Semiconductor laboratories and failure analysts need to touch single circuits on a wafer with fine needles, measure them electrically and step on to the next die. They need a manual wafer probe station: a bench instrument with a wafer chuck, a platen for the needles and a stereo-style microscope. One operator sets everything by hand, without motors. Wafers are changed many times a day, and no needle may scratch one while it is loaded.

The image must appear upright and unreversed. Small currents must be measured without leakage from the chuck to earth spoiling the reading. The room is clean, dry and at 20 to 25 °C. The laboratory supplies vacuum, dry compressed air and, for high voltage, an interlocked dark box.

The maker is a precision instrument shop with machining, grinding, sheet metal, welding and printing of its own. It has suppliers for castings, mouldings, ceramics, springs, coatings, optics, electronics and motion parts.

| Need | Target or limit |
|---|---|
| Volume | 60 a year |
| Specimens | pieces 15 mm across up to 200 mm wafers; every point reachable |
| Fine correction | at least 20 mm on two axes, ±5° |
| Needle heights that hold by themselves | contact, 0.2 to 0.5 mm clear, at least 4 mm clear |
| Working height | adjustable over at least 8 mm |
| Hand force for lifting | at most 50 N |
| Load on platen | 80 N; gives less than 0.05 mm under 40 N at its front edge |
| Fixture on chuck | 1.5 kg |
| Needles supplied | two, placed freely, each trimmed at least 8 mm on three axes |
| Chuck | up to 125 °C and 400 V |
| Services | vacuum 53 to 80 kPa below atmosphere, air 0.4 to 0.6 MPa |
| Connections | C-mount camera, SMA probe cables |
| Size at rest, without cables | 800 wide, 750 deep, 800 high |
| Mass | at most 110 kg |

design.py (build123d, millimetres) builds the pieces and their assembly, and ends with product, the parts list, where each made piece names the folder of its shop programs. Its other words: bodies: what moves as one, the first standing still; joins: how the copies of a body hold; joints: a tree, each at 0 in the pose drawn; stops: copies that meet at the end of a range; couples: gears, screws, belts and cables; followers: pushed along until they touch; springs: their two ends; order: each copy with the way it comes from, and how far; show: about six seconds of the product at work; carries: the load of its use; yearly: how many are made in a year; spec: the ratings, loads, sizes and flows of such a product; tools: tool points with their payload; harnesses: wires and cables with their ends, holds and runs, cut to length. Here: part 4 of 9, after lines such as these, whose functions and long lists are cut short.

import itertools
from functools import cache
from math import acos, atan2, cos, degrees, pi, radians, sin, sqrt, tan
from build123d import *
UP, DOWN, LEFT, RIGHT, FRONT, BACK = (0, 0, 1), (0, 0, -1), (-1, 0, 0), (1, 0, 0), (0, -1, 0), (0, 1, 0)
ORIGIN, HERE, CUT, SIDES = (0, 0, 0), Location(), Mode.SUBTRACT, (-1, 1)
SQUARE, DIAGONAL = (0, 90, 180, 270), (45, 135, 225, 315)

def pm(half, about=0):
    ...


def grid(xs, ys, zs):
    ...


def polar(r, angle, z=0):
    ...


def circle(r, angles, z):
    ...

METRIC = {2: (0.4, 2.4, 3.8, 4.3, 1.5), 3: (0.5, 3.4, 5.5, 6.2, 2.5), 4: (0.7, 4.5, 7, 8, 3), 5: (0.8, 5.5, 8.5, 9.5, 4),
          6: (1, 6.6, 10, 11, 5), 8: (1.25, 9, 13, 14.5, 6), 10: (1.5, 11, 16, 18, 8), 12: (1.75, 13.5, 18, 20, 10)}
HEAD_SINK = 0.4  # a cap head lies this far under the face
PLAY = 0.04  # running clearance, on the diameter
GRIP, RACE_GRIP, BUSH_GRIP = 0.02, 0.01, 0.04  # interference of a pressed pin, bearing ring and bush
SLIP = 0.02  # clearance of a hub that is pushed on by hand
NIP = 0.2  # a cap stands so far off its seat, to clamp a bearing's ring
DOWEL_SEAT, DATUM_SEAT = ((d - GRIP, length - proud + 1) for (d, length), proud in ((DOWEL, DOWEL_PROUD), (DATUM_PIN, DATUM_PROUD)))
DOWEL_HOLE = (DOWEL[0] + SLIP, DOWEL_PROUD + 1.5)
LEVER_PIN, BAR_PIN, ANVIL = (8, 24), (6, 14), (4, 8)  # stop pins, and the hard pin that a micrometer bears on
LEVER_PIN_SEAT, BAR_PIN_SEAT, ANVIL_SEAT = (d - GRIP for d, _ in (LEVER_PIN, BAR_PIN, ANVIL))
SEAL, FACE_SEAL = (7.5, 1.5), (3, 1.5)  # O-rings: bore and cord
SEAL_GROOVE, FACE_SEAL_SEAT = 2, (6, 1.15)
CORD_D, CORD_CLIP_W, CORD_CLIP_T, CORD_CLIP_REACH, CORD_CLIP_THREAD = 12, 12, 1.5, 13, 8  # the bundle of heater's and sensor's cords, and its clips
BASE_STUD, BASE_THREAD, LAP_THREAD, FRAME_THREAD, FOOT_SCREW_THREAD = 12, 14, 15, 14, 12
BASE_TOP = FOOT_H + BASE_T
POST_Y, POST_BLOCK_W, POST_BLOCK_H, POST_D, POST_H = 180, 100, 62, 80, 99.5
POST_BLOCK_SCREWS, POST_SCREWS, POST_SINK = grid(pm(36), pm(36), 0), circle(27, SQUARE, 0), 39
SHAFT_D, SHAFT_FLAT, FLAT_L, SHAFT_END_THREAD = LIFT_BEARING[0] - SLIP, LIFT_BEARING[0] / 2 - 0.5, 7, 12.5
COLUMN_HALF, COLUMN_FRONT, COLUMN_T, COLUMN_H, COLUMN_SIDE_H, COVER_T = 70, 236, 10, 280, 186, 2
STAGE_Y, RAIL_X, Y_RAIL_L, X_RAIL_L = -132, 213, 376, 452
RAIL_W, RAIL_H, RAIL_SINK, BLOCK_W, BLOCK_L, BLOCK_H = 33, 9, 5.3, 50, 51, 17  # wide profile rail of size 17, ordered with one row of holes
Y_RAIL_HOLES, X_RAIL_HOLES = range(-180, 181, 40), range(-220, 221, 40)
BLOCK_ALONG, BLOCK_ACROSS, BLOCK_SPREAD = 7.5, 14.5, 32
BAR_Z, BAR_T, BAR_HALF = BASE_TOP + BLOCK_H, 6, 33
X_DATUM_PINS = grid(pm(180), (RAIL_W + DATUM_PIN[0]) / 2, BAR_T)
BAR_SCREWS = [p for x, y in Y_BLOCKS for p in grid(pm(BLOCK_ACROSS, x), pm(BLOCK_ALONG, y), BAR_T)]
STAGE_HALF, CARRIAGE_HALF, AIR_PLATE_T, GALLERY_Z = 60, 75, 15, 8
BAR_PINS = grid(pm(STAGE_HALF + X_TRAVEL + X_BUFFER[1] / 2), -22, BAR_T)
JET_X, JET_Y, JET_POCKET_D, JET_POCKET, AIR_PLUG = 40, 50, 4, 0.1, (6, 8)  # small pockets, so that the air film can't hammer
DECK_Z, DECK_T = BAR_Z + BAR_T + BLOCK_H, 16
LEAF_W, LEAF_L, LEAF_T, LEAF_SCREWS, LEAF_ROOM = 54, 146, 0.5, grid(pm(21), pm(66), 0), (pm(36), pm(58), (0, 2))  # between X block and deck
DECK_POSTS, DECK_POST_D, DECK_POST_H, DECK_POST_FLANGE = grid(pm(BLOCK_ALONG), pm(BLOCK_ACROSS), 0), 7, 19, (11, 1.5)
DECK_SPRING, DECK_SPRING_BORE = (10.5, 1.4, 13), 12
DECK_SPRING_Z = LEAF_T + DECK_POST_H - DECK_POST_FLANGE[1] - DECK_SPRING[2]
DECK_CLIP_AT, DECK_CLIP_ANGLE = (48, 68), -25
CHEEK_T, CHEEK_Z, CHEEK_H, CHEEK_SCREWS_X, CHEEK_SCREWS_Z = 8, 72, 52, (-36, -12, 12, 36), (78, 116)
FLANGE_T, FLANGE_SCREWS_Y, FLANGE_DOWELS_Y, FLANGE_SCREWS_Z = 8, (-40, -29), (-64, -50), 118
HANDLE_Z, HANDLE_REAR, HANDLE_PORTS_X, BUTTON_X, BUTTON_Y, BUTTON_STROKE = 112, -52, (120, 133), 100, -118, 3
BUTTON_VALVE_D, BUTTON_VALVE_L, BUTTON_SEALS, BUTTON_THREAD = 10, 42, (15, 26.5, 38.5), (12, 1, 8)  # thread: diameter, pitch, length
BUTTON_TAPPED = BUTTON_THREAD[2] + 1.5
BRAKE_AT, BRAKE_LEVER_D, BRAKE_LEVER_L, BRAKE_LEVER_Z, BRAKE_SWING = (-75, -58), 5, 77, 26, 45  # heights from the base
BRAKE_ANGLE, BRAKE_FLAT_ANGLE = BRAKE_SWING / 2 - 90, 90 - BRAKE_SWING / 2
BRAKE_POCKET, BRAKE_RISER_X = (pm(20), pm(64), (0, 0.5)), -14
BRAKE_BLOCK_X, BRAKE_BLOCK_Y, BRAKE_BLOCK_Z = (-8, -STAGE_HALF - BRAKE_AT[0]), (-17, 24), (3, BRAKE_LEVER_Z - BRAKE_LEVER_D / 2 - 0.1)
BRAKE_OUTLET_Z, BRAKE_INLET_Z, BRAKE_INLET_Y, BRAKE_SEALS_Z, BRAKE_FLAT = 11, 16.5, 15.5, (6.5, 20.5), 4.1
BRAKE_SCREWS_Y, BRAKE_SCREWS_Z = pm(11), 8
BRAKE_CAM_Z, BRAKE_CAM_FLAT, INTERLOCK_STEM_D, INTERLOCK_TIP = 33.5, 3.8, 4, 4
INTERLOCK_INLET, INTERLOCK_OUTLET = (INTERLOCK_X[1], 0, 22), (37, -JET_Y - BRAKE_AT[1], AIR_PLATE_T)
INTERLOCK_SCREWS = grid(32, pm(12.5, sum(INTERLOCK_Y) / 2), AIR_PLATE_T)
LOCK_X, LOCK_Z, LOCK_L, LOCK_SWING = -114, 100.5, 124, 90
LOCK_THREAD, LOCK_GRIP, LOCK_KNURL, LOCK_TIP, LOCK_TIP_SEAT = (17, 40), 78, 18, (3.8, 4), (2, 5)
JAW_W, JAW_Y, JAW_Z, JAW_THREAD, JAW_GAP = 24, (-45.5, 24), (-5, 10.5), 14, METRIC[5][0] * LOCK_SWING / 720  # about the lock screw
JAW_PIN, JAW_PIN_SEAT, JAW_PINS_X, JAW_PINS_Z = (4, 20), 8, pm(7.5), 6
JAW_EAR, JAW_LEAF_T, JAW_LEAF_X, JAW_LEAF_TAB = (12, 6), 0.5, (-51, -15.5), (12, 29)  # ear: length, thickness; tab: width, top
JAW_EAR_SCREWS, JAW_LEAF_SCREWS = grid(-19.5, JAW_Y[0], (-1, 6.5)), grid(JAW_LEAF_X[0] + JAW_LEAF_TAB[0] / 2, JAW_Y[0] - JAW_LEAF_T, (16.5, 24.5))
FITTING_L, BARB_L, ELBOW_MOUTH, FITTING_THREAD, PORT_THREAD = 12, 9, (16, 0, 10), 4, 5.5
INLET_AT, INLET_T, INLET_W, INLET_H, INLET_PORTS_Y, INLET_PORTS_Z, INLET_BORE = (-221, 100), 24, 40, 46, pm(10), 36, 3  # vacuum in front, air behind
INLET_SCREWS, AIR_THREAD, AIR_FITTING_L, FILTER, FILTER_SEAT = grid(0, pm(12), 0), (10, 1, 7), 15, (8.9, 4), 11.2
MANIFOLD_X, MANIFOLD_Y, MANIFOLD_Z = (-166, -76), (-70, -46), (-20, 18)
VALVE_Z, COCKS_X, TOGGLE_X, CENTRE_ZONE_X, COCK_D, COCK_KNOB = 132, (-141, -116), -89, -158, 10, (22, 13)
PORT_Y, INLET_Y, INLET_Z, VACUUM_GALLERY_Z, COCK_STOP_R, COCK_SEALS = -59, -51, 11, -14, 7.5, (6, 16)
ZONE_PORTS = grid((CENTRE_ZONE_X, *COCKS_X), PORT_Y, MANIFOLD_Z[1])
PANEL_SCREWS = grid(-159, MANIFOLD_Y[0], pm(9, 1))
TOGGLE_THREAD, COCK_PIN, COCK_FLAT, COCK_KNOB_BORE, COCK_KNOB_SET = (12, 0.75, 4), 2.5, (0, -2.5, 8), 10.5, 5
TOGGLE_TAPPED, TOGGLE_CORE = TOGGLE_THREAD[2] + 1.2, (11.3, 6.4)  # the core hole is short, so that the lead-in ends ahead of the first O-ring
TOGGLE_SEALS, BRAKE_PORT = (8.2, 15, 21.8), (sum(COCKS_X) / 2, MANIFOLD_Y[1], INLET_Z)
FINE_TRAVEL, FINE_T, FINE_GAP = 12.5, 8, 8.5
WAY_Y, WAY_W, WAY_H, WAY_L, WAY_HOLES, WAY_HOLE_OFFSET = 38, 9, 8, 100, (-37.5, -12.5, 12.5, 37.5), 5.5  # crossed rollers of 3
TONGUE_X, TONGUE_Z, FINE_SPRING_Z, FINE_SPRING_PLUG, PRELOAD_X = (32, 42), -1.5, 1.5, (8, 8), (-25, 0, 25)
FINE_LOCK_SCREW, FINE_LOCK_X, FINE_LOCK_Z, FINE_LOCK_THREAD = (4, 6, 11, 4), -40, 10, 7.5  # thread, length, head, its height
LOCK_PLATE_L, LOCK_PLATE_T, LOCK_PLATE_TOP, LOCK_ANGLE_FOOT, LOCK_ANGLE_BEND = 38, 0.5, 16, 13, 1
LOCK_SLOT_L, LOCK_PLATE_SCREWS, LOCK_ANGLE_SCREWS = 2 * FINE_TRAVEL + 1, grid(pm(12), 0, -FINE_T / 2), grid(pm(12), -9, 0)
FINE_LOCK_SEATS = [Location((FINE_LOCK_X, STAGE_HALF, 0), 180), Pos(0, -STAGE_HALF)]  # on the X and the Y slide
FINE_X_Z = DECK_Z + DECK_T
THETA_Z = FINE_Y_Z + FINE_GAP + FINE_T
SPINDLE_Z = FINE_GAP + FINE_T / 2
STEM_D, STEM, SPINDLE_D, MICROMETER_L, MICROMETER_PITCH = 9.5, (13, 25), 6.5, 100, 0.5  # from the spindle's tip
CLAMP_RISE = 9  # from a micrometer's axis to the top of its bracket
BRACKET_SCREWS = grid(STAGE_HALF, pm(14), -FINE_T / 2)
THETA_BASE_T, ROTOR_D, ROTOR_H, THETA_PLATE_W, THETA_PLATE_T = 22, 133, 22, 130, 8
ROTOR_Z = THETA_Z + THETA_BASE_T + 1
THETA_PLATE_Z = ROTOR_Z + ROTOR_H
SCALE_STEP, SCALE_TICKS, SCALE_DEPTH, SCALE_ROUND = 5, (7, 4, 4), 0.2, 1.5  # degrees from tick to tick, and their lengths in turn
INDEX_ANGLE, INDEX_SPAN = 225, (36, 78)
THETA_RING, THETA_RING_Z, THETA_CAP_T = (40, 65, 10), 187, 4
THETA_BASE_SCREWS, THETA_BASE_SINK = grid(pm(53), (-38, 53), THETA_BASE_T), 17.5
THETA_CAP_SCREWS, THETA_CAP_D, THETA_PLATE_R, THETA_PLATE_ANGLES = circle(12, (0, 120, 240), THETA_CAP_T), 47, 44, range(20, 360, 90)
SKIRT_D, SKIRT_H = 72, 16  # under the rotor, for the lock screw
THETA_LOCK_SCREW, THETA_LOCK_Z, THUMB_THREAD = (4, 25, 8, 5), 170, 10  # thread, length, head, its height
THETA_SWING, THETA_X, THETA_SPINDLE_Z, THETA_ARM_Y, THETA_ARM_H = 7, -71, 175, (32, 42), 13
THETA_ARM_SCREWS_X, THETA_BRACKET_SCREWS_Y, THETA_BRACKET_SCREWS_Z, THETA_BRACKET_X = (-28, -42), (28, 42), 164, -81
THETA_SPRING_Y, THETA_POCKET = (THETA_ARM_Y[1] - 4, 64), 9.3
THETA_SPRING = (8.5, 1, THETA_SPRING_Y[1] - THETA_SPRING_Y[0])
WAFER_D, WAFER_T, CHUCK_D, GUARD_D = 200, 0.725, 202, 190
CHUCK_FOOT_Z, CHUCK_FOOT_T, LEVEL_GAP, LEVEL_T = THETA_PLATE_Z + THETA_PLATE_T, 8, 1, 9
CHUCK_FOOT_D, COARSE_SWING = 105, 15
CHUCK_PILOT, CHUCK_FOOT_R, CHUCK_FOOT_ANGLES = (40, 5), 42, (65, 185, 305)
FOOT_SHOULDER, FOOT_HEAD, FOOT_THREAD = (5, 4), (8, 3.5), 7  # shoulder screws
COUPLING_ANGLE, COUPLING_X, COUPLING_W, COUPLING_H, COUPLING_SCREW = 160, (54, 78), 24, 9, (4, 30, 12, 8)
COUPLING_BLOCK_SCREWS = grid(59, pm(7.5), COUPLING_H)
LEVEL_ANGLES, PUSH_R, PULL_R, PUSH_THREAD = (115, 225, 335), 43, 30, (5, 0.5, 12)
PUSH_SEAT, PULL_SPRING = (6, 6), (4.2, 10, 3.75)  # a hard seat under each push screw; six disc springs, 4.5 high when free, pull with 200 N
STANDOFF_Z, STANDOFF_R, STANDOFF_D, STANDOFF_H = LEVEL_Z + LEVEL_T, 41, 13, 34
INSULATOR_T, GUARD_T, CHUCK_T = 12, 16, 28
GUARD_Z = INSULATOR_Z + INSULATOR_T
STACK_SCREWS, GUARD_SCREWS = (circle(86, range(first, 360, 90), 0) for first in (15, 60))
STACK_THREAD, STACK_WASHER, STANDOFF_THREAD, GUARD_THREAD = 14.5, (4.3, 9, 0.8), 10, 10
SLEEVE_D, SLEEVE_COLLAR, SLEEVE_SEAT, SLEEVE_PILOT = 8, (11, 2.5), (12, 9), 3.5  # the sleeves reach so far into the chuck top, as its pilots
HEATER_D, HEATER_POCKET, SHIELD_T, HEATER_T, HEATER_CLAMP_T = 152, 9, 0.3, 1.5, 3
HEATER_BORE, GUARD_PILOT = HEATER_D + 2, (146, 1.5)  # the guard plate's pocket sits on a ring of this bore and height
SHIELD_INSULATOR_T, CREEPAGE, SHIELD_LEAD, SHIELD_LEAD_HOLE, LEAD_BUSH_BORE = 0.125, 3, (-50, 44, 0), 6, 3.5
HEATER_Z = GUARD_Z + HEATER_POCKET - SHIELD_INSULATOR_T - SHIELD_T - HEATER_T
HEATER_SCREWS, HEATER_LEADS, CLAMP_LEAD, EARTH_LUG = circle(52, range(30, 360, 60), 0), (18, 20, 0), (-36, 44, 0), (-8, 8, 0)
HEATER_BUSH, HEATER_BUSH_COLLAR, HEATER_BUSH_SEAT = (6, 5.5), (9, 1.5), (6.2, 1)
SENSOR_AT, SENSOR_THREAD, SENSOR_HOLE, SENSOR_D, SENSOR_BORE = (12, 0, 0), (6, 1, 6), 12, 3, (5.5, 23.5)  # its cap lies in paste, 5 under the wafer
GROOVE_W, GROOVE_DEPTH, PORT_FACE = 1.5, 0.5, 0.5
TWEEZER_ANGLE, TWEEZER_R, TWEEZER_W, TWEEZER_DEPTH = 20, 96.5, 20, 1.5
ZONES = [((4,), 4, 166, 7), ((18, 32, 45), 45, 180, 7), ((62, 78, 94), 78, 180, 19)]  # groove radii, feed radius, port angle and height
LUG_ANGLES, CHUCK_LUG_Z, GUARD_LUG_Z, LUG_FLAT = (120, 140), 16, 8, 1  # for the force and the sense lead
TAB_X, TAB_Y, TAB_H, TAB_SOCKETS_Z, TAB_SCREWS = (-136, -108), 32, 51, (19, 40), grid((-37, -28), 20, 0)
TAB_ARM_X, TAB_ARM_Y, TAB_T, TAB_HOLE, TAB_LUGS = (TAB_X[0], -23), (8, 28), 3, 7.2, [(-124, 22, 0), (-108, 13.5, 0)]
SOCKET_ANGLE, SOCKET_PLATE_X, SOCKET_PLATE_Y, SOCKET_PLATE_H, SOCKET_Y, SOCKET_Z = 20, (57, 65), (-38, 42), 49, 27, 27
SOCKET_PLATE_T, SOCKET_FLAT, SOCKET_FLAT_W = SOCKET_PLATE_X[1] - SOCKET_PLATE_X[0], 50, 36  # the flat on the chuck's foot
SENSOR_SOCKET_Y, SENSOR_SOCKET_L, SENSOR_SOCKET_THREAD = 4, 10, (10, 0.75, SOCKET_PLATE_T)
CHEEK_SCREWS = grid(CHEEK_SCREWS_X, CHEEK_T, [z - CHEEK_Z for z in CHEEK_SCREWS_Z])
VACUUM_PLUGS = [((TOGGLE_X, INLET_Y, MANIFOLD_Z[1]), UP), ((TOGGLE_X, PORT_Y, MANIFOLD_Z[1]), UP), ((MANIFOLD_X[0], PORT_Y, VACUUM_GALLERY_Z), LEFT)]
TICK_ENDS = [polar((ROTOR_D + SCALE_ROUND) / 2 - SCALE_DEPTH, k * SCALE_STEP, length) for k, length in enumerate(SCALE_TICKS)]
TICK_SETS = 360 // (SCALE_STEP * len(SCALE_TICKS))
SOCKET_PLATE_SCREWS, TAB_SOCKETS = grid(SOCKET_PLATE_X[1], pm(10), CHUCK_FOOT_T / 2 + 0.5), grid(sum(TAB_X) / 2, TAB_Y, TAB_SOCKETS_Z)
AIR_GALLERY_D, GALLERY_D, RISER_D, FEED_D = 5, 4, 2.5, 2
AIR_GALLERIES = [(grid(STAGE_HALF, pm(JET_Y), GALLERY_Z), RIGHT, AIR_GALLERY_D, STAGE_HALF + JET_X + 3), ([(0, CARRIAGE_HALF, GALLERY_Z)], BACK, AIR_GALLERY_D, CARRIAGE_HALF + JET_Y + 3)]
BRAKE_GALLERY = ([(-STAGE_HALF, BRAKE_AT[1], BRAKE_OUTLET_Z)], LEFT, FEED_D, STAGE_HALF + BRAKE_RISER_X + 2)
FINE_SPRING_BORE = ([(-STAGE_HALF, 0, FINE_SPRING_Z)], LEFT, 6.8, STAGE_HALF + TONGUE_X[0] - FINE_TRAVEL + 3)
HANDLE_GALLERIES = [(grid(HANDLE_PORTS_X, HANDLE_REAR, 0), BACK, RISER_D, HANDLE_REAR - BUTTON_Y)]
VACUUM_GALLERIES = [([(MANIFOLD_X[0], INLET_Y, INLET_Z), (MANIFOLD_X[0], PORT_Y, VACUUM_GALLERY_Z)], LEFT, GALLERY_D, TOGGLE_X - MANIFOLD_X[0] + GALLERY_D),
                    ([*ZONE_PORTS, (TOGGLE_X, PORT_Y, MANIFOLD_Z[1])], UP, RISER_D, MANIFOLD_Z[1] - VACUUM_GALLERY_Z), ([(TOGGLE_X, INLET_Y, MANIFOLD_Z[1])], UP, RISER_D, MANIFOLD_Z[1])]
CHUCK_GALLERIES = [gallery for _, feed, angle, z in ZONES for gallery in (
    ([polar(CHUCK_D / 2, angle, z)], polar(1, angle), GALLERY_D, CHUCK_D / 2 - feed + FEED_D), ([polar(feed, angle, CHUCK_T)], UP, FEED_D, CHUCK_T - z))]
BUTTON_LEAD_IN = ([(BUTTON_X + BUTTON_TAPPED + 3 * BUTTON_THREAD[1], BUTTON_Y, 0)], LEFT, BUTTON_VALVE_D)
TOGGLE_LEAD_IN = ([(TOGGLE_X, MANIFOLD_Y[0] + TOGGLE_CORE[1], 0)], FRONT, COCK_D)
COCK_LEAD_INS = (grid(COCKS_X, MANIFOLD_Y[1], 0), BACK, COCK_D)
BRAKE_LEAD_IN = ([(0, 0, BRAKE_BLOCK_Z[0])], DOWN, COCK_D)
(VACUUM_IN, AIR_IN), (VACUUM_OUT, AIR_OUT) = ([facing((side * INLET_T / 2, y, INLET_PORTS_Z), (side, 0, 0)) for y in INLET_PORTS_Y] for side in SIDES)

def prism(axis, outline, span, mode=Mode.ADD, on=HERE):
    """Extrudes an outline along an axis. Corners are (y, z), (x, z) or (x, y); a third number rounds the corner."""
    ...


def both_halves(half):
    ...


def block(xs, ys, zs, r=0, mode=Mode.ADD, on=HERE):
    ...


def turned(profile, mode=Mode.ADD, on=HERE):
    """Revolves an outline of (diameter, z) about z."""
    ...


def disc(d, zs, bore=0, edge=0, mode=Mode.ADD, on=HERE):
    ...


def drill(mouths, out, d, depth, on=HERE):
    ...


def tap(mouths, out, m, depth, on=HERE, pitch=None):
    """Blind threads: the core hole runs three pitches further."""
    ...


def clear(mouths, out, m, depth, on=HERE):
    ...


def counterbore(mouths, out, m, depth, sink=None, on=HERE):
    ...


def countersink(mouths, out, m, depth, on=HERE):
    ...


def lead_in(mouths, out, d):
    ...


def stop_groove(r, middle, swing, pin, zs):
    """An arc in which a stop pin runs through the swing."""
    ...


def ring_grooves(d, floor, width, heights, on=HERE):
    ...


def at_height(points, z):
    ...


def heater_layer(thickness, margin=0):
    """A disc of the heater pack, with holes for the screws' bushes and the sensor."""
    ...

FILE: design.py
def make_cross_bar():
    end, neck, head = RAIL_X + 21, -RAIL_X + 21, BLOCK_SPREAD + 28
    with BuildPart() as part:
        prism("Z", [(-end, -head, 3), (neck, -head, 3), (neck, -BAR_HALF, 6), (end, -BAR_HALF, 3), (end, BAR_HALF, 3), (neck, BAR_HALF, 6), (neck, head, 3), (-end, head, 3)], (0, BAR_T))
        countersink(BAR_SCREWS, UP, 4, BAR_T)
        drill(grid(X_RAIL_HOLES, 0, BAR_T), UP, 4, BAR_T)
        drill(BAR_PINS, UP, BAR_PIN_SEAT, BAR_T)
        drill(X_DATUM_PINS, UP, *DATUM_SEAT)
    return part.part


def make_air_plate():
    with BuildPart() as part:
        block(pm(STAGE_HALF), pm(CARRIAGE_HALF), (0, AIR_PLATE_T))
        # Plugged galleries feed four restrictors, each in a shallow pocket
        for mouths, out, d, depth in AIR_GALLERIES:
            drill(mouths, out, d, depth)
            drill(mouths, out, *AIR_PLUG)
        drill([INTERLOCK_OUTLET], UP, RISER_D, AIR_PLATE_T - GALLERY_Z, Pos(BRAKE_AT))
        tap(INTERLOCK_SCREWS, UP, 3, 6.5, Pos(BRAKE_AT))
        for d, depth in ((JET_POCKET_D, JET_POCKET), (3.1, JET_POCKET + 3), (2, GALLERY_Z)):
            drill(grid(pm(JET_X), pm(JET_Y), 0), DOWN, d, depth)
        for side in SIDES:
            tap(grid(CHEEK_SCREWS_X, side * CARRIAGE_HALF, CHEEK_SCREWS_Z[0] - BASE_TOP), (0, side, 0), 4, 10)
        # The brake's pocket lies between the restrictors
        block(*BRAKE_POCKET, 8, CUT)
        drill(*BRAKE_GALLERY)
        drill([(BRAKE_RISER_X, BRAKE_AT[1], 0)], DOWN, FEED_D, BRAKE_OUTLET_Z)
        tap(grid(BRAKE_BLOCK_X[1], BRAKE_SCREWS_Y, BRAKE_SCREWS_Z), LEFT, 3, 11.5, Pos(BRAKE_AT))
    return part.part


@cache
def make_cheek():
    with BuildPart() as part:
        block(pm(STAGE_HALF), (0, CHEEK_T), (0, CHEEK_H))
        counterbore(CHEEK_SCREWS, BACK, 4, CHEEK_T)
    return part.part


def slide_bed(on, thickness):
    """On top of a plate: the ridge that the inner ways lie against, with the spring's bore and the tongue's stops."""
    top, (mouths, out, _, _), (plug, length) = FINE_GAP - 1, FINE_SPRING_BORE, FINE_SPRING_PLUG
    block(pm(STAGE_HALF), pm(WAY_Y - WAY_W), (0, top), on=on)
    block((TONGUE_X[0] - FINE_TRAVEL, TONGUE_X[1] + FINE_TRAVEL), pm(7), (TONGUE_Z - 1, top), 3, CUT, on)
    drill(*FINE_SPRING_BORE, on)
    drill(mouths, out, plug, length + 2, on)
    (tap if thickness > FINE_T else drill)(grid(WAY_HOLES, pm(WAY_Y - WAY_HOLE_OFFSET), 0), UP, 3, FINE_T, on)
    tap(BRACKET_SCREWS, RIGHT, 3, 10, on)


def slide_table(on, lock, cover=0):
    """Under a plate: skirts round the outer ways, the tongue for the spring, the anvil's seat and the lock's thread."""
    top = FINE_GAP + FINE_T + cover
    for side in SIDES:
        block(pm(STAGE_HALF), (side * (WAY_Y + WAY_W + 0.2 * (side > 0)), side * STAGE_HALF), (1, FINE_GAP), on=on)
    block(TONGUE_X, pm(4), (TONGUE_Z, FINE_GAP), on=on)
    counterbore(grid(WAY_HOLES, pm(WAY_Y + WAY_HOLE_OFFSET), top), UP, 4, FINE_T + cover, 4 + HEAD_SINK + cover, on)
    drill(grid(PRELOAD_X, STAGE_HALF, FINE_GAP / 2), BACK, 3, STAGE_HALF - WAY_Y - WAY_W, on)
    drill([(STAGE_HALF, 0, SPINDLE_Z)], RIGHT, ANVIL_SEAT, ANVIL[1], on)
    tap([(0, 0, FINE_LOCK_Z)], FRONT, FINE_LOCK_SCREW[0], FINE_LOCK_THREAD, on * lock)


def make_deck():
    with BuildPart() as part:
        block(pm(STAGE_HALF), pm(CARRIAGE_HALF), (0, DECK_T))
        slide_bed(Pos(0, 0, DECK_T), DECK_T)
        block(pm(LEAF_W / 2 + 0.5), pm(CARRIAGE_HALF), (0, LEAF_T), mode=CUT)
        block(*LEAF_ROOM, 7.5, CUT)
        tap(at_height(LEAF_SCREWS, LEAF_T), DOWN, 4, 9)
        drill(DECK_POSTS, DOWN, DECK_POST_D + 1, DECK_T)
        drill(at_height(DECK_POSTS, DECK_SPRING_Z), DOWN, DECK_SPRING_BORE, DECK_T + FINE_GAP)
        tap(LOCK_ANGLE_SCREWS, UP, 3, 6.5, Pos(Z=DECK_T) * FINE_LOCK_SEATS[0])
        tap([(*DECK_CLIP_AT, DECK_T)], UP, 4, CORD_CLIP_THREAD)
        for side in SIDES:
            tap(grid(CHEEK_SCREWS_X, side * CARRIAGE_HALF, CHEEK_SCREWS_Z[1] - DECK_Z), (0, side, 0), 4, 10)
            tap(grid(side * STAGE_HALF, FLANGE_SCREWS_Y, FLANGE_SCREWS_Z - DECK_Z), (side, 0, 0), 4, 10)
            drill(grid(side * STAGE_HALF, FLANGE_DOWELS_Y, FLANGE_SCREWS_Z - DECK_Z), (side, 0, 0), *DOWEL_SEAT)
    return part.part


def make_carriage_leaf():
    """Its middle is screwed to the X block, its ends to the deck: it guides the carriage, and leaves its height to the base."""
    with BuildPart() as part:
        block(pm(LEAF_W / 2), pm(LEAF_L / 2), (0, LEAF_T), 3)
        clear(LEAF_SCREWS + DECK_POSTS, DOWN, 4, LEAF_T)
    return part.part


@cache
def make_deck_post():
    """Clamps the carriage leaf on the X block; the spring under its flange holds the deck down."""
    flange, thickness = DECK_POST_FLANGE
    with BuildPart() as part:
        disc(DECK_POST_D, (0, DECK_POST_H), 4.2)
        disc(flange, (DECK_POST_H - thickness, DECK_POST_H), 4.2)
    return part.part


def make_stage_handle():
    """About the chuck's axis, at the height of the button."""
    flange, left, right, front, nose, top = STAGE_HALF + FLANGE_T, 80, 148, -99, -150, 13
    with BuildPart() as part:
        prism("Z", [(STAGE_HALF, -23), (STAGE_HALF, -73), (left, -73, 5.5), (left, front, 1), (BUTTON_X, front, 5.5), (BUTTON_X, nose, 16), (right, nose, 16),
                    (right, HANDLE_REAR, 3), (flange, HANDLE_REAR, 5.5), (flange, -23)], (-14, top))
        prism("Z", [(BUTTON_X, front - 8, 3), (BUTTON_X, nose, 16), (right, nose, 16), (right, front - 8, 3)], (-28, -14))
        clear(grid(flange, FLANGE_SCREWS_Y, FLANGE_SCREWS_Z - HANDLE_Z), RIGHT, 4, FLANGE_T)
        drill(grid(STAGE_HALF, FLANGE_DOWELS_Y, FLANGE_SCREWS_Z - HANDLE_Z), LEFT, *DOWEL_HOLE)
        drill([(BUTTON_X, BUTTON_Y, 0)], LEFT, BUTTON_VALVE_D, BUTTON_VALVE_L + 1)
        tap([(BUTTON_X, BUTTON_Y, 0)], LEFT, BUTTON_THREAD[0], BUTTON_TAPPED, pitch=BUTTON_THREAD[1])
        lead_in(*BUTTON_LEAD_IN)
        for mouths, out, d, depth in HANDLE_GALLERIES:  # air in and out
            drill(mouths, out, d, depth)
            tap(mouths, out, 5, PORT_THREAD)
    return part.part


def make_brake_block():
    """About the plug's axis. Vacuum comes from behind; the outlet and, over the air plate, the vent lie to the right."""
    (left, right), (_, rear), (low, floor), top = BRAKE_BLOCK_X, BRAKE_BLOCK_Y, BRAKE_BLOCK_Z, BRAKE_LEVER_Z + 3
    flank = Vector(polar(BRAKE_LEVER_D / 2, BRAKE_ANGLE + 90))
    with BuildPart() as part:
        block(BRAKE_BLOCK_X, BRAKE_BLOCK_Y, BRAKE_BLOCK_Z)
        block(BRAKE_BLOCK_X, (-10, 8), (floor, top))
        prism("Z", both_halves([(p.X, p.Y) for p in (flank, flank + polar(15, BRAKE_ANGLE))]), (floor, top), CUT)  # its flanks stop the lever
        drill([(0, 0, low)], DOWN, COCK_D, top - low)
        lead_in(*BRAKE_LEAD_IN)
        counterbore(grid(left, BRAKE_SCREWS_Y, BRAKE_SCREWS_Z), LEFT, 3, right - left)
        drill(grid(right, 0, (BRAKE_OUTLET_Z, BRAKE_INLET_Z)), RIGHT, FEED_D, right)
        drill([(right, 0, BRAKE_OUTLET_Z)], RIGHT, *FACE_SEAL_SEAT)
        drill([(0, rear, BRAKE_INLET_Z)], BACK, RISER_D, rear)
        tap([(0, rear, BRAKE_INLET_Z)], BACK, 3, 4)
        tap([(0, BRAKE_INLET_Y, floor)], UP, 5, PORT_THREAD)
    return part.part


def make_brake_plug():
    """Runs in vacuum grease. Its ring channel is always open to the outlet; the flat above joins it to the inlet, or to the vent."""
    d, collar, top = COCK_D - PLAY, BRAKE_BLOCK_Z[0] - 0.1, BRAKE_CAM_Z + FLAT_L / 2 - 0.5
    with BuildPart() as part:
        turned([(0, collar - 1.5), (14, collar - 1.5), (14, collar), (d, collar), (d, top - 1), (d - 1.5, top), (0, top)])
        ring_grooves(COCK_D, SEAL[0], SEAL_GROOVE, (*BRAKE_SEALS_Z, BRAKE_OUTLET_Z))
        block((BRAKE_FLAT, d), pm(d / 2), (BRAKE_OUTLET_Z, BRAKE_OUTLET_Z + FLAT_L), mode=CUT)
        block((BRAKE_CAM_FLAT, d), pm(d / 2), pm(FLAT_L / 2, BRAKE_CAM_Z), mode=CUT, on=Rot(Z=-BRAKE_FLAT_ANGLE))
        drill([(d / 2, 0, BRAKE_LEVER_Z)], RIGHT, BRAKE_LEVER_D + 0.1, d, Rot(Z=BRAKE_ANGLE - BRAKE_FLAT_ANGLE))
    return part.part


def make_brake_lever():
    """Bonded through the brake plug."""
    with BuildPart() as part:
        disc(BRAKE_LEVER_D, (1 - COCK_D / 2, BRAKE_LEVER_L), edge=0.5)
    return part.part


def make_lock_screw():
    """From the face of its brass tip. The end of the rod is knurled."""
    d, start = LOCK_TIP
    with BuildPart() as part:
        turned([(0, start), (d, start), (d, LOCK_THREAD[0] - 0.6), (5, LOCK_THREAD[0]), (5, LOCK_GRIP - 1), (6, LOCK_GRIP), (6, LOCK_L - 0.5), (5, LOCK_L), (0, LOCK_L)])
        drill([(0, 0, start)], DOWN, *LOCK_TIP_SEAT)
    return part.part


def make_lock_tip():
    """Bears on the land above the X rail's ball track."""
    (d, length), (seat, depth) = LOCK_TIP, LOCK_TIP_SEAT
    end = length + depth - 1
    with BuildPart() as part:
        turned([(0, 0), (2.4, 0), (d, 0.7), (d, length), (seat - PLAY, length), (seat - PLAY, end - 0.4), (seat - 0.3, end), (0, end)])
    return part.part


def make_lock_jaw():
    """Straddles the X rail and floats on two pins, so that the screw pinches the rail and doesn't push the carriage."""
    (front, rear), (ear, thick), half, face = JAW_Y, JAW_EAR, JAW_W / 2, -RAIL_W / 2 - 0.5
    with BuildPart() as part:
        prism("Z", [(half, front), (half, rear), (-half, rear), (-half, front + thick, 3.5), (-half - ear, front + thick), (-half - ear, front)], JAW_Z)
        drill(JAW_EAR_SCREWS, FRONT, 3, thick)
        block(pm(half), (face, RAIL_W / 2 + JAW_GAP), (JAW_Z[0], BAR_Z + BAR_T + RAIL_H + 1 - LOCK_Z), mode=CUT)
        drill([(0, front, 0)], FRONT, 5 - METRIC[5][0], face - front)
        drill([(0, front, 0)], FRONT, 5, JAW_THREAD)
        drill(grid(JAW_PINS_X, front, JAW_PINS_Z), FRONT, JAW_PIN[0] + 0.1, JAW_PIN[1] - JAW_PIN_SEAT + 1)
    return part.part


def make_jaw_leaf():
    """Ties the jaw to the manifold without play along the rail, and bends as the jaw floats across it."""
    (left, right), (low, high), (tab, top) = JAW_LEAF_X, JAW_Z, JAW_LEAF_TAB
    with BuildPart() as part:
        prism("Z", [(left, low, 2), (right, low, 2), (right, high, 2), (left + tab, high, 1), (left + tab, top, 2), (left, top, 2)], (0, JAW_LEAF_T))
        clear([(x, z, 0) for x, _, z in JAW_EAR_SCREWS + JAW_LEAF_SCREWS], DOWN, 3, JAW_LEAF_T)
    return part.part


def make_manifold():
    """About the chuck's axis, at the height of the valves."""
    (left, right), (front, rear), (low, top) = MANIFOLD_X, MANIFOLD_Y, MANIFOLD_Z
    flange = -STAGE_HALF - FLANGE_T
    with BuildPart() as part:
        lug, (near, far) = LOCK_Z - VALVE_Z + JAW_Z[0], pm(JAW_W / 2, LOCK_X)
        prism("Y", [(left, low), (near, low, 3.5), (near, lug), (far, lug), (far, low, 3.5), (right, low), (right, top), (left, top)], MANIFOLD_Y)
        prism("Z", [(right, front), (-STAGE_HALF, front), (-STAGE_HALF, -23), (flange, -23), (flange, rear), (right, rear)], (low, FINE_X_Z - VALVE_Z - 1))
        clear(grid(flange, FLANGE_SCREWS_Y, FLANGE_SCREWS_Z - VALVE_Z), LEFT, 4, FLANGE_T)
        drill(grid(-STAGE_HALF, FLANGE_DOWELS_Y, FLANGE_SCREWS_Z - VALVE_Z), RIGHT, *DOWEL_HOLE)
        clear([(LOCK_X, front, LOCK_Z - VALVE_Z)], FRONT, 5, rear - front)
        drill(grid(JAW_PINS_X, rear, JAW_PINS_Z), BACK, JAW_PIN[0] - GRIP, JAW_PIN_SEAT + 1, Pos(LOCK_X, 0, LOCK_Z - VALVE_Z))
        tap(JAW_LEAF_SCREWS, BACK, 3, 6.5, Pos(LOCK_X, 0, LOCK_Z - VALVE_Z))
        drill(grid((*COCKS_X, TOGGLE_X), front, 0), FRONT, COCK_D, rear - front)
        drill([(TOGGLE_X, front, 0)], FRONT, *TOGGLE_CORE)
        drill([(TOGGLE_X, front, 0)], FRONT, TOGGLE_THREAD[0], TOGGLE_TAPPED)
        lead_in(*TOGGLE_LEAD_IN)
        lead_in(*COCK_LEAD_INS)
        drill(grid(COCKS_X, rear, -COCK_STOP_R), BACK, COCK_PIN - GRIP, 6)
        tap(PANEL_SCREWS, FRONT, 4, 5.5)
        # Vacuum passes from the inlet over the toggle valve to the gallery, and rises to each zone
        for gallery in VACUUM_GALLERIES:
            drill(*gallery)
        tap([(left, INLET_Y, INLET_Z)], LEFT, 5, PORT_THREAD)
        tap([BRAKE_PORT], BACK, 5, PORT_THREAD)
        tap(ZONE_PORTS, UP, 5, PORT_THREAD)
        for mouth, out in VACUUM_PLUGS:
            tap([mouth], out, 5, PORT_THREAD + 1)
    return part.part


def make_inlet_block():
    """The supplies end here, and the stage's hoses begin; the air passes a filter under its fitting."""
    d, pitch, _ = AIR_THREAD
    with BuildPart() as part:
        block(pm(INLET_T / 2), pm(INLET_W / 2), (0, INLET_H))
        tap(INLET_SCREWS, DOWN, 5, FOOT_SCREW_THREAD)
        for port in (VACUUM_IN, VACUUM_OUT, AIR_OUT):
            tap([ORIGIN], UP, 5, PORT_THREAD, port)
            drill([ORIGIN], UP, INLET_BORE, INLET_T, port)
        tap([ORIGIN], UP, d, FILTER_SEAT - 3 * pitch, AIR_IN, pitch)
        drill([ORIGIN], UP, d - 3, FILTER_SEAT + 2, AIR_IN)
    return part.part


def make_valve_panel():
    with BuildPart() as part:
        block(MANIFOLD_X, MANIFOLD_Z, (0, COVER_T), 2)
        drill(grid(COCKS_X, 0, 0), DOWN, 7, COVER_T)
        drill([(TOGGLE_X, 0, 0)], DOWN, TOGGLE_THREAD[0] + 0.5, COVER_T)
        clear([(x, z, 0) for x, _, z in PANEL_SCREWS], DOWN, 4, COVER_T)
    return part.part


@cache
def make_cock_plug():
    """Runs in vacuum grease. z = 0 is the manifold's front and z points to the knob; the cross hole lies along y."""
    d, rear = COCK_D - PLAY, MANIFOLD_Y[0] - MANIFOLD_Y[1] - 0.1
    with BuildPart() as part:
        turned([(0, rear - 4), (20, rear - 4), (20, rear), (d, rear), (d, -1), (d - 1.5, -0.2), (6 - PLAY, -0.2), (6 - PLAY, 11.5), (5, 12), (0, 12)])
        ring_grooves(COCK_D, SEAL[0], SEAL_GROOVE, [-depth for depth in COCK_SEALS])
        drill([(0, COCK_D / 2, MANIFOLD_Y[0] - PORT_Y)], BACK, 3, COCK_D)
        block(pm(3), (-3, COCK_FLAT[1]), pm(4, COCK_FLAT[2]), mode=CUT)
        stop_groove(COCK_STOP_R, -135, 90, COCK_PIN, (rear - 4, rear))
    return part.part


@cache
def make_cock_knob():
    d, height = COCK_KNOB
    with BuildPart() as part:
        disc(d, (0, height))
        fillet(part.edges().sort_by(Axis.Z)[-1], 3)
        drill([ORIGIN], DOWN, 6, COCK_KNOB_BORE)
        drill([(0, -d / 2, COCK_KNOB_SET)], FRONT, 3, d / 2)
    return part.part


# ---------------------------------------------------------------- fine slides and theta table

def make_fine_saddle():
    upper = Location((0, 0, FINE_GAP + FINE_T), -90)
    with BuildPart() as part:
        block(pm(STAGE_HALF), pm(STAGE_HALF), (FINE_GAP, FINE_GAP + FINE_T))
        slide_bed(upper, FINE_T)
        slide_table(HERE, FINE_LOCK_SEATS[0], FINE_GAP)
        tap(LOCK_PLATE_SCREWS, FRONT, 3, 6.5, upper * FINE_LOCK_SEATS[1])
    return part.part


def make_fine_table():
    with BuildPart() as part:
        block(pm(STAGE_HALF), pm(STAGE_HALF), (FINE_GAP, FINE_GAP + FINE_T))
        slide_table(HERE, FINE_LOCK_SEATS[1])
        tap(at_height(THETA_BASE_SCREWS, FINE_GAP + FINE_T), UP, 4, 9, Rot(0, 0, 90))
    return part.part


def lock_slot(plane):
    """The slot in which a fine slide's lock screw runs."""
    with BuildSketch(plane) as sketch, Locations((0, FINE_LOCK_Z)):
        SlotCenterToCenter(LOCK_SLOT_L, METRIC[FINE_LOCK_SCREW[0]][1])
    extrude(sketch.sketch, LOCK_PLATE_T, mode=CUT)


def make_lock_angle():
    """Stands on the deck, against the saddle's flank."""
    t, r = LOCK_PLATE_T, LOCK_ANGLE_BEND
    with BuildPart() as part:
        prism("X", [(-LOCK_ANGLE_FOOT, 0), (0, 0, r + t), (0, LOCK_PLATE_TOP), (-t, LOCK_PLATE_TOP), (-t, t, r), (-LOCK_ANGLE_FOOT, t)], pm(LOCK_PLATE_L / 2))
        lock_slot(Plane.XZ)
        clear(LOCK_ANGLE_SCREWS, DOWN, 3, t)
    return part.part


def make_lock_plate():
    """Screwed to the saddle's end, against the table's flank."""
    with BuildPart() as part:
        block(pm(LOCK_PLATE_L / 2), (0.5 - FINE_T, LOCK_PLATE_TOP), (0, LOCK_PLATE_T), 2)
        lock_slot(Plane.XY)
        clear([(x, z, 0) for x, _, z in LOCK_PLATE_SCREWS], DOWN, 3, LOCK_PLATE_T)
    return part.part


@cache
def make_micrometer_bracket():
    """About the spindle's tip, x along the micrometer."""
    low = -SPINDLE_Z - FINE_T
    with BuildPart() as part:
        block((0, STEM[1]), pm(19), (low, -SPINDLE_Z))
        prism("X", both_halves([(9, -SPINDLE_Z), (9, CLAMP_RISE, 3)]), STEM)
        drill([(STEM[1], 0, 0)], RIGHT, STEM_D, STEM[1] - STEM[0])
        drill([(sum(STEM) / 2, 0, CLAMP_RISE)], UP, 4, CLAMP_RISE)
        counterbore([(STEM[1], y, z - SPINDLE_Z) for _, y, z in BRACKET_SCREWS], RIGHT, 3, STEM[1])
    return part.part


def make_theta_base():
    bore, _, width = THETA_RING
    seat, half = THETA_RING_Z - THETA_Z, STAGE_HALF
    top = seat + width - NIP
    with BuildPart() as part:
        prism("Z", both_halves([(half, -half, 22), (half, half, 4)]), (0, THETA_BASE_T))
        turned([(0, THETA_BASE_T), (THETA_CAP_D, THETA_BASE_T), (THETA_CAP_D, seat), (bore - SLIP, seat), (bore - SLIP, top - 0.5), (bore - SLIP - 1, top), (0, top)])
        prism("Z", [(-half, 20), (-24, 20, 6), (-14, 32, 6), (-14, half), (-half, half)], (ROTOR_Z - THETA_ARM_H - THETA_Z - 1, THETA_BASE_T), CUT)  # room for the arm
        disc(SKIRT_D + 2, (THETA_BASE_T - SKIRT_H, THETA_BASE_T), THETA_CAP_D, mode=CUT)
        lock, wall = [(0, -half, THETA_LOCK_Z - THETA_Z)], half - SKIRT_D / 2 - 1
        drill(lock, FRONT, 4, wall + 1)
        clear(lock, FRONT, 4, wall - THUMB_THREAD)
        counterbore(THETA_BASE_SCREWS, UP, 4, THETA_BASE_T, THETA_BASE_SINK)
        tap(at_height(THETA_CAP_SCREWS, top), UP, 4, 8)
        tap(grid(-half, THETA_BRACKET_SCREWS_Y, THETA_BRACKET_SCREWS_Z - THETA_Z), LEFT, 3, 9)
        index = [(0, THETA_BASE_T - SCALE_DEPTH), (SCALE_DEPTH, THETA_BASE_T), (-SCALE_DEPTH, THETA_BASE_T)]
        prism("X", index, INDEX_SPAN, CUT, Rot(Z=INDEX_ANGLE))  # the line that the rotor's scale is read by
    return part.part


def make_theta_rotor():
    seat, top = THETA_RING[1], ROTOR_H - NIP
    with BuildPart() as part:
        disc(ROTOR_D, (0, top), seat - 7, 1)
        disc(SKIRT_D, (-SKIRT_H, 0), seat - 7)
        drill([(0, 0, ROTOR_H)], UP, seat, THETA_PLATE_Z - THETA_RING_Z)
        tap(circle(THETA_PLATE_R, THETA_PLATE_ANGLES, top), UP, 4, 10)
        tap(grid(THETA_ARM_SCREWS_X, sum(THETA_ARM_Y) / 2, 0), DOWN, 4, 9)
        for centre in TICK_ENDS:
            with PolarLocations(0, TICK_SETS), Locations(centre):
                Cylinder(SCALE_ROUND / 2, centre[2], align=(Align.CENTER, Align.CENTER, Align.MAX), mode=CUT)
    return part.part


def make_theta_cap():
    with BuildPart() as part:
        disc(THETA_CAP_D, (0, THETA_CAP_T))
        countersink(THETA_CAP_SCREWS, UP, 4, THETA_CAP_T)
    return part.part


def make_theta_arm(stock=0):
    """The face that the micrometer bears on is milled with stock, and ground."""
    with BuildPart() as part:
        block((THETA_X - 10, -22), (THETA_ARM_Y[0] - stock, THETA_ARM_Y[1]), (0, THETA_ARM_H))
        counterbore(grid(THETA_ARM_SCREWS_X, sum(THETA_ARM_Y) / 2, 0), DOWN, 4, THETA_ARM_H)
        drill([(THETA_X, THETA_ARM_Y[1], THETA_SPINDLE_Z - ROTOR_Z + THETA_ARM_H)], BACK, THETA_POCKET, THETA_ARM_Y[1] - THETA_SPRING_Y[0])
    return part.part


def make_theta_bracket():
    """About the theta micrometer's axis; the rear lug seats the return spring."""
    front, rear = THETA_ARM_Y[0] - STEM[1], 75
    lug, stop, low, web = THETA_ARM_Y[0] - STEM[0], 60, THETA_Z + 1 - THETA_SPINDLE_Z, -7
    xs = (THETA_BRACKET_X - THETA_X, -STAGE_HALF - THETA_X)
    with BuildPart() as part:
        prism("X", [(front, low), (rear, low), (rear, 6.5), (stop, 6.5), (stop, web, 3), (lug, web, 3), (lug, 6.5), (front, 6.5)], xs)
        drill([(0, front, 0)], FRONT, STEM_D, STEM[1])
        drill([(0, THETA_SPRING_Y[0], 0)], FRONT, THETA_POCKET, THETA_SPRING[2])
        drill([(xs[0], (front + lug) / 2, 0)], LEFT, 4, -xs[0])
        counterbore(grid(xs[0], THETA_BRACKET_SCREWS_Y, THETA_BRACKET_SCREWS_Z - THETA_SPINDLE_Z), LEFT, 3, xs[1] - xs[0])
    return part.part


def make_theta_plate():
    _, seat, width = THETA_RING
    with BuildPart() as part:
        block(pm(THETA_PLATE_W / 2), pm(THETA_PLATE_W / 2), (0, THETA_PLATE_T), 3)
        disc(seat - 0.1, (THETA_RING_Z + width - THETA_PLATE_Z, 0), seat - 8)  # clamps the bearing's outer ring
        counterbore(circle(THETA_PLATE_R, THETA_PLATE_ANGLES, THETA_PLATE_T), UP, 4, THETA_PLATE_T)
        drill([ORIGIN], DOWN, CHUCK_PILOT[0], THETA_PLATE_T)
        drill(circle(CHUCK_FOOT_R, CHUCK_FOOT_ANGLES, 0), DOWN, 4, THETA_PLATE_T)
        drill(at_height(COUPLING_BLOCK_SCREWS, 0), DOWN, 3, THETA_PLATE_T, Rot(0, 0, COUPLING_ANGLE))
    return part.part


def make_coupling_block():
    """About the chuck's axis; its thumb screw couples the chuck's foot to the theta plate."""
    (inner, outer), mouth = COUPLING_X, [(COUPLING_X[1], 0, COUPLING_H / 2)]
    with BuildPart() as part:
        block(COUPLING_X, pm(COUPLING_W / 2), (0, COUPLING_H), 2)
        counterbore(COUPLING_BLOCK_SCREWS, UP, 3, COUPLING_H)
        drill(mouth, RIGHT, 4, outer - inner)
        clear(mouth, RIGHT, 4, outer - inner - THUMB_THREAD)
    return part.part

# ---------------------------------------------------------------- chuck

def make_chuck_foot():
    """Turns by hand on its pilot; three shoulder screws keep it down and end the swing."""
    (pilot, depth), ledge, socket = CHUCK_PILOT, FOOT_SHOULDER[1] - PLAY, Rot(0, 0, SOCKET_ANGLE)
    with BuildPart() as part:
        disc(CHUCK_FOOT_D, (0, CHUCK_FOOT_T), edge=0.8)
        turned([(0, -depth), (pilot - 1, -depth), (pilot - PLAY, 0.5 - depth), (pilot - PLAY, 0), (0, 0)])
        for angle in CHUCK_FOOT_ANGLES:
            stop_groove(CHUCK_FOOT_R, angle, 2 * COARSE_SWING, FOOT_SHOULDER[0], (0, ledge))
            stop_groove(CHUCK_FOOT_R, angle, 2 * COARSE_SWING, FOOT_HEAD[0] + 0.8, (ledge, CHUCK_FOOT_T))
        drill(circle(PULL_R, LEVEL_ANGLES, 0), DOWN, 4, CHUCK_FOOT_T)
        drill(circle(PUSH_R, LEVEL_ANGLES, CHUCK_FOOT_T), UP, PUSH_SEAT[0] + 0.1, PUSH_SEAT[1])
        block((SOCKET_FLAT, CHUCK_FOOT_D), pm(SOCKET_FLAT_W / 2), (0, CHUCK_FOOT_T), mode=CUT, on=socket)
        tap([(SOCKET_FLAT, y, z) for _, y, z in SOCKET_PLATE_SCREWS], RIGHT, 3, 10, socket)
    return part.part


def make_levelling_plate():
    """Springs hold it down on three fine screws, which a spanner reaches between the standoffs."""
    with BuildPart() as part:
        disc(100, (0, LEVEL_T), edge=0.8)
        counterbore(circle(STANDOFF_R, SQUARE, 0), DOWN, 4, LEVEL_T)
        drill(circle(PUSH_R, LEVEL_ANGLES, 0), DOWN, PUSH_THREAD[0], LEVEL_T)
        clear(circle(PULL_R, LEVEL_ANGLES, 0), DOWN, 4, LEVEL_T)
        drill([*TAB_SCREWS, EARTH_LUG], DOWN, 3, LEVEL_T)
    return part.part


@cache
def make_standoff():
    with BuildPart() as part:
        disc(STANDOFF_D, (0, STANDOFF_H), edge=0.4)
        tap([ORIGIN], DOWN, 4, STANDOFF_THREAD)
        tap([(0, 0, STANDOFF_H)], UP, 4, STANDOFF_THREAD)
    return part.part


def make_base_insulator():
    with BuildPart() as part:
        disc(GUARD_D, (0, INSULATOR_T), edge=0.8)
        disc(HEATER_BORE - 0.1, (INSULATOR_T, INSULATOR_T + GUARD_PILOT[1]), GUARD_PILOT[0])
        drill([SENSOR_AT], DOWN, SENSOR_HOLE + 2, INSULATOR_T)
        counterbore(circle(STANDOFF_R, SQUARE, INSULATOR_T), UP, 4, INSULATOR_T)
        counterbore(GUARD_SCREWS, DOWN, 4, INSULATOR_T)
        drill([HEATER_LEADS], DOWN, 8, INSULATOR_T)
        drill([SHIELD_LEAD, CLAMP_LEAD], DOWN, SHIELD_LEAD_HOLE, INSULATOR_T)
    return part.part


def lug_seats(d, height, z):
    """Flats on the rim, tapped for ring terminals."""
    for on in (Rot(Z=angle) for angle in LUG_ANGLES):
        block((d / 2 - LUG_FLAT, d / 2 + 1), pm(20), (0, height), mode=CUT, on=on)
        tap([(d / 2 - LUG_FLAT, 0, z)], RIGHT, 3, 7, on)


def make_guard_plate():
    with BuildPart() as part:
        disc(GUARD_D, (0, GUARD_T), edge=0.5)
        drill([ORIGIN], DOWN, HEATER_BORE, HEATER_POCKET)
        drill(at_height(HEATER_SCREWS, GUARD_T), UP, 3, GUARD_T - HEATER_POCKET)
        drill(at_height(HEATER_SCREWS, HEATER_POCKET), DOWN, *HEATER_BUSH_SEAT)
        drill([SENSOR_AT], DOWN, SENSOR_THREAD[0], GUARD_T)
        drill(STACK_SCREWS, DOWN, SLEEVE_D, GUARD_T)
        drill(STACK_SCREWS, DOWN, *SLEEVE_SEAT)
        tap(GUARD_SCREWS, DOWN, 4, GUARD_THREAD)
        lug_seats(GUARD_D, GUARD_T, GUARD_LUG_Z)
    return part.part


def make_shield_insulator():
    with BuildPart() as part:
        heater_layer(SHIELD_INSULATOR_T)
    return part.part


def make_shield_foil():
    """Earthed, to keep the heater's noise from the guard. Silicone adhesive holds it on its insulator, back from all that touches the guard plate."""
    with BuildPart() as part:
        heater_layer(SHIELD_T, CREEPAGE)
    return part.part


def make_heater_clamp():
    """Earthed too: it closes the screen under the heater."""
    with BuildPart() as part:
        heater_layer(HEATER_CLAMP_T)
        drill([SHIELD_LEAD], DOWN, SHIELD_LEAD_HOLE, HEATER_CLAMP_T)
        drill([HEATER_LEADS], DOWN, 8, HEATER_CLAMP_T)
    return part.part


def make_lead_bush():
    """Guards the shield's lead in the heater clamp; its collar lies between clamp and base insulator."""
    d, collar, top = SHIELD_LEAD_HOLE - 0.2, HEATER_Z - HEATER_CLAMP_T - GUARD_Z - 0.2, HEATER_Z - GUARD_Z + 1
    with BuildPart() as part:
        disc(d, (-4, top), LEAD_BUSH_BORE, 0.3)
        disc(d + 3, (0, collar), LEAD_BUSH_BORE, 0.3)
    return part.part


@cache
def make_sleeve():
    """From its seat in the guard plate. It keeps a stack screw off the guard, and pilots the chuck top."""
    d, bore, (collar, height), top = SLEEVE_D - 0.1, 4.2, SLEEVE_COLLAR, GUARD_T - SLEEVE_SEAT[1] + INSULATOR_T + SLEEVE_PILOT
    with BuildPart() as part:
        turned([(bore, -height), (collar, -height), (collar, 0), (d, 0), (d, top - 0.8), (d - 1, top), (bore, top)])
    return part.part


def make_top_insulator(stock=0):
    """Fired with stock on both faces, which are then ground; the holes have room for the scatter of its shrinkage."""
    with BuildPart() as part:
        disc(CHUCK_D + 2, (-stock, INSULATOR_T + stock), edge=0.8 + stock)
        drill(at_height(STACK_SCREWS, -stock), DOWN, SLEEVE_D + 2, INSULATOR_T + 2 * stock)
        drill(at_height([SENSOR_AT], -stock), DOWN, SLEEVE_D, INSULATOR_T + 2 * stock)
    return part.part


def make_chuck_top():
    """Takes a 200 mm wafer (SEMI M1) on three vacuum zones."""
    floor = CHUCK_T - GROOVE_DEPTH
    with BuildPart() as part:
        disc(CHUCK_D, (0, CHUCK_T), edge=0.3)
        for radii, feed, angle, z in ZONES:
            on = Rot(0, 0, angle)
            for r in radii:
                disc(2 * r + GROOVE_W, (floor, CHUCK_T), 2 * r - GROOVE_W, mode=CUT)
            if len(radii) > 1:
                for spoke in SQUARE:
                    block((radii[0], radii[-1]), pm(GROOVE_W / 2), (floor, CHUCK_T), mode=CUT, on=Rot(0, 0, spoke))
            drill([(CHUCK_D / 2, 0, z)], RIGHT, 10, PORT_FACE, on)
            tap([(CHUCK_D / 2 - PORT_FACE, 0, z)], RIGHT, 5, PORT_THREAD, on)
        for gallery in CHUCK_GALLERIES:
            drill(*gallery)
        block((TWEEZER_R, CHUCK_D), pm(TWEEZER_W / 2), (CHUCK_T - TWEEZER_DEPTH, CHUCK_T), 3, CUT, Rot(Z=TWEEZER_ANGLE))  # tweezers reach under the wafer here
        tap(STACK_SCREWS, DOWN, 4, STACK_THREAD)
        drill(STACK_SCREWS, DOWN, SLEEVE_D, SLEEVE_PILOT + 0.5)
        drill([SENSOR_AT], DOWN, *SENSOR_BORE)
        lug_seats(CHUCK_D, CHUCK_T - 4, CHUCK_LUG_Z)
    return part.part


def make_socket_bracket():
    t, arm = TAB_T, TAB_ARM_Y
    with BuildPart() as part:
        block(TAB_ARM_X, arm, (0, t))
        prism("X", [(arm[1], 0), (TAB_Y + t, 0, 2 * t), (TAB_Y + t, TAB_H), (TAB_Y, TAB_H), (TAB_Y, t, t), (arm[1], t)], TAB_X)
        clear(TAB_SCREWS, DOWN, 3, t)
        drill(TAB_LUGS, DOWN, 3, t)
        drill(TAB_SOCKETS, FRONT, TAB_HOLE, t)
    return part.part


def make_socket_plate():
    """About the chuck's axis; it is screwed to the flat on the chuck's foot, clear of the theta plate."""
    (inner, outer), low = SOCKET_PLATE_X, 0.5
    with BuildPart() as part:
        block(SOCKET_PLATE_X, SOCKET_PLATE_Y, (low, SOCKET_PLATE_H))
        block((SOCKET_FLAT, inner), pm(SOCKET_FLAT_W / 2), (low, CHUCK_FOOT_T))
        drill([(outer, SOCKET_Y, SOCKET_Z)], RIGHT, 16, SOCKET_PLATE_T)  # M16 x 1.5
        drill([(outer, SENSOR_SOCKET_Y, SOCKET_Z)], RIGHT, SENSOR_SOCKET_THREAD[0], SOCKET_PLATE_T)
        counterbore(SOCKET_PLATE_SCREWS, RIGHT, 3, outer - SOCKET_FLAT)
    return part.part


# ---------------------------------------------------------------- microscope arm

def make_post_block():
    with BuildPart() as part:
        block(pm(POST_BLOCK_W / 2), pm(POST_BLOCK_W / 2), (0, POST_BLOCK_H), 1)
        tap(POST_BLOCK_SCREWS, DOWN, 8, 16)
        counterbore(POST_SCREWS, DOWN, 6, POST_BLOCK_H, POST_SINK)
    return part.part
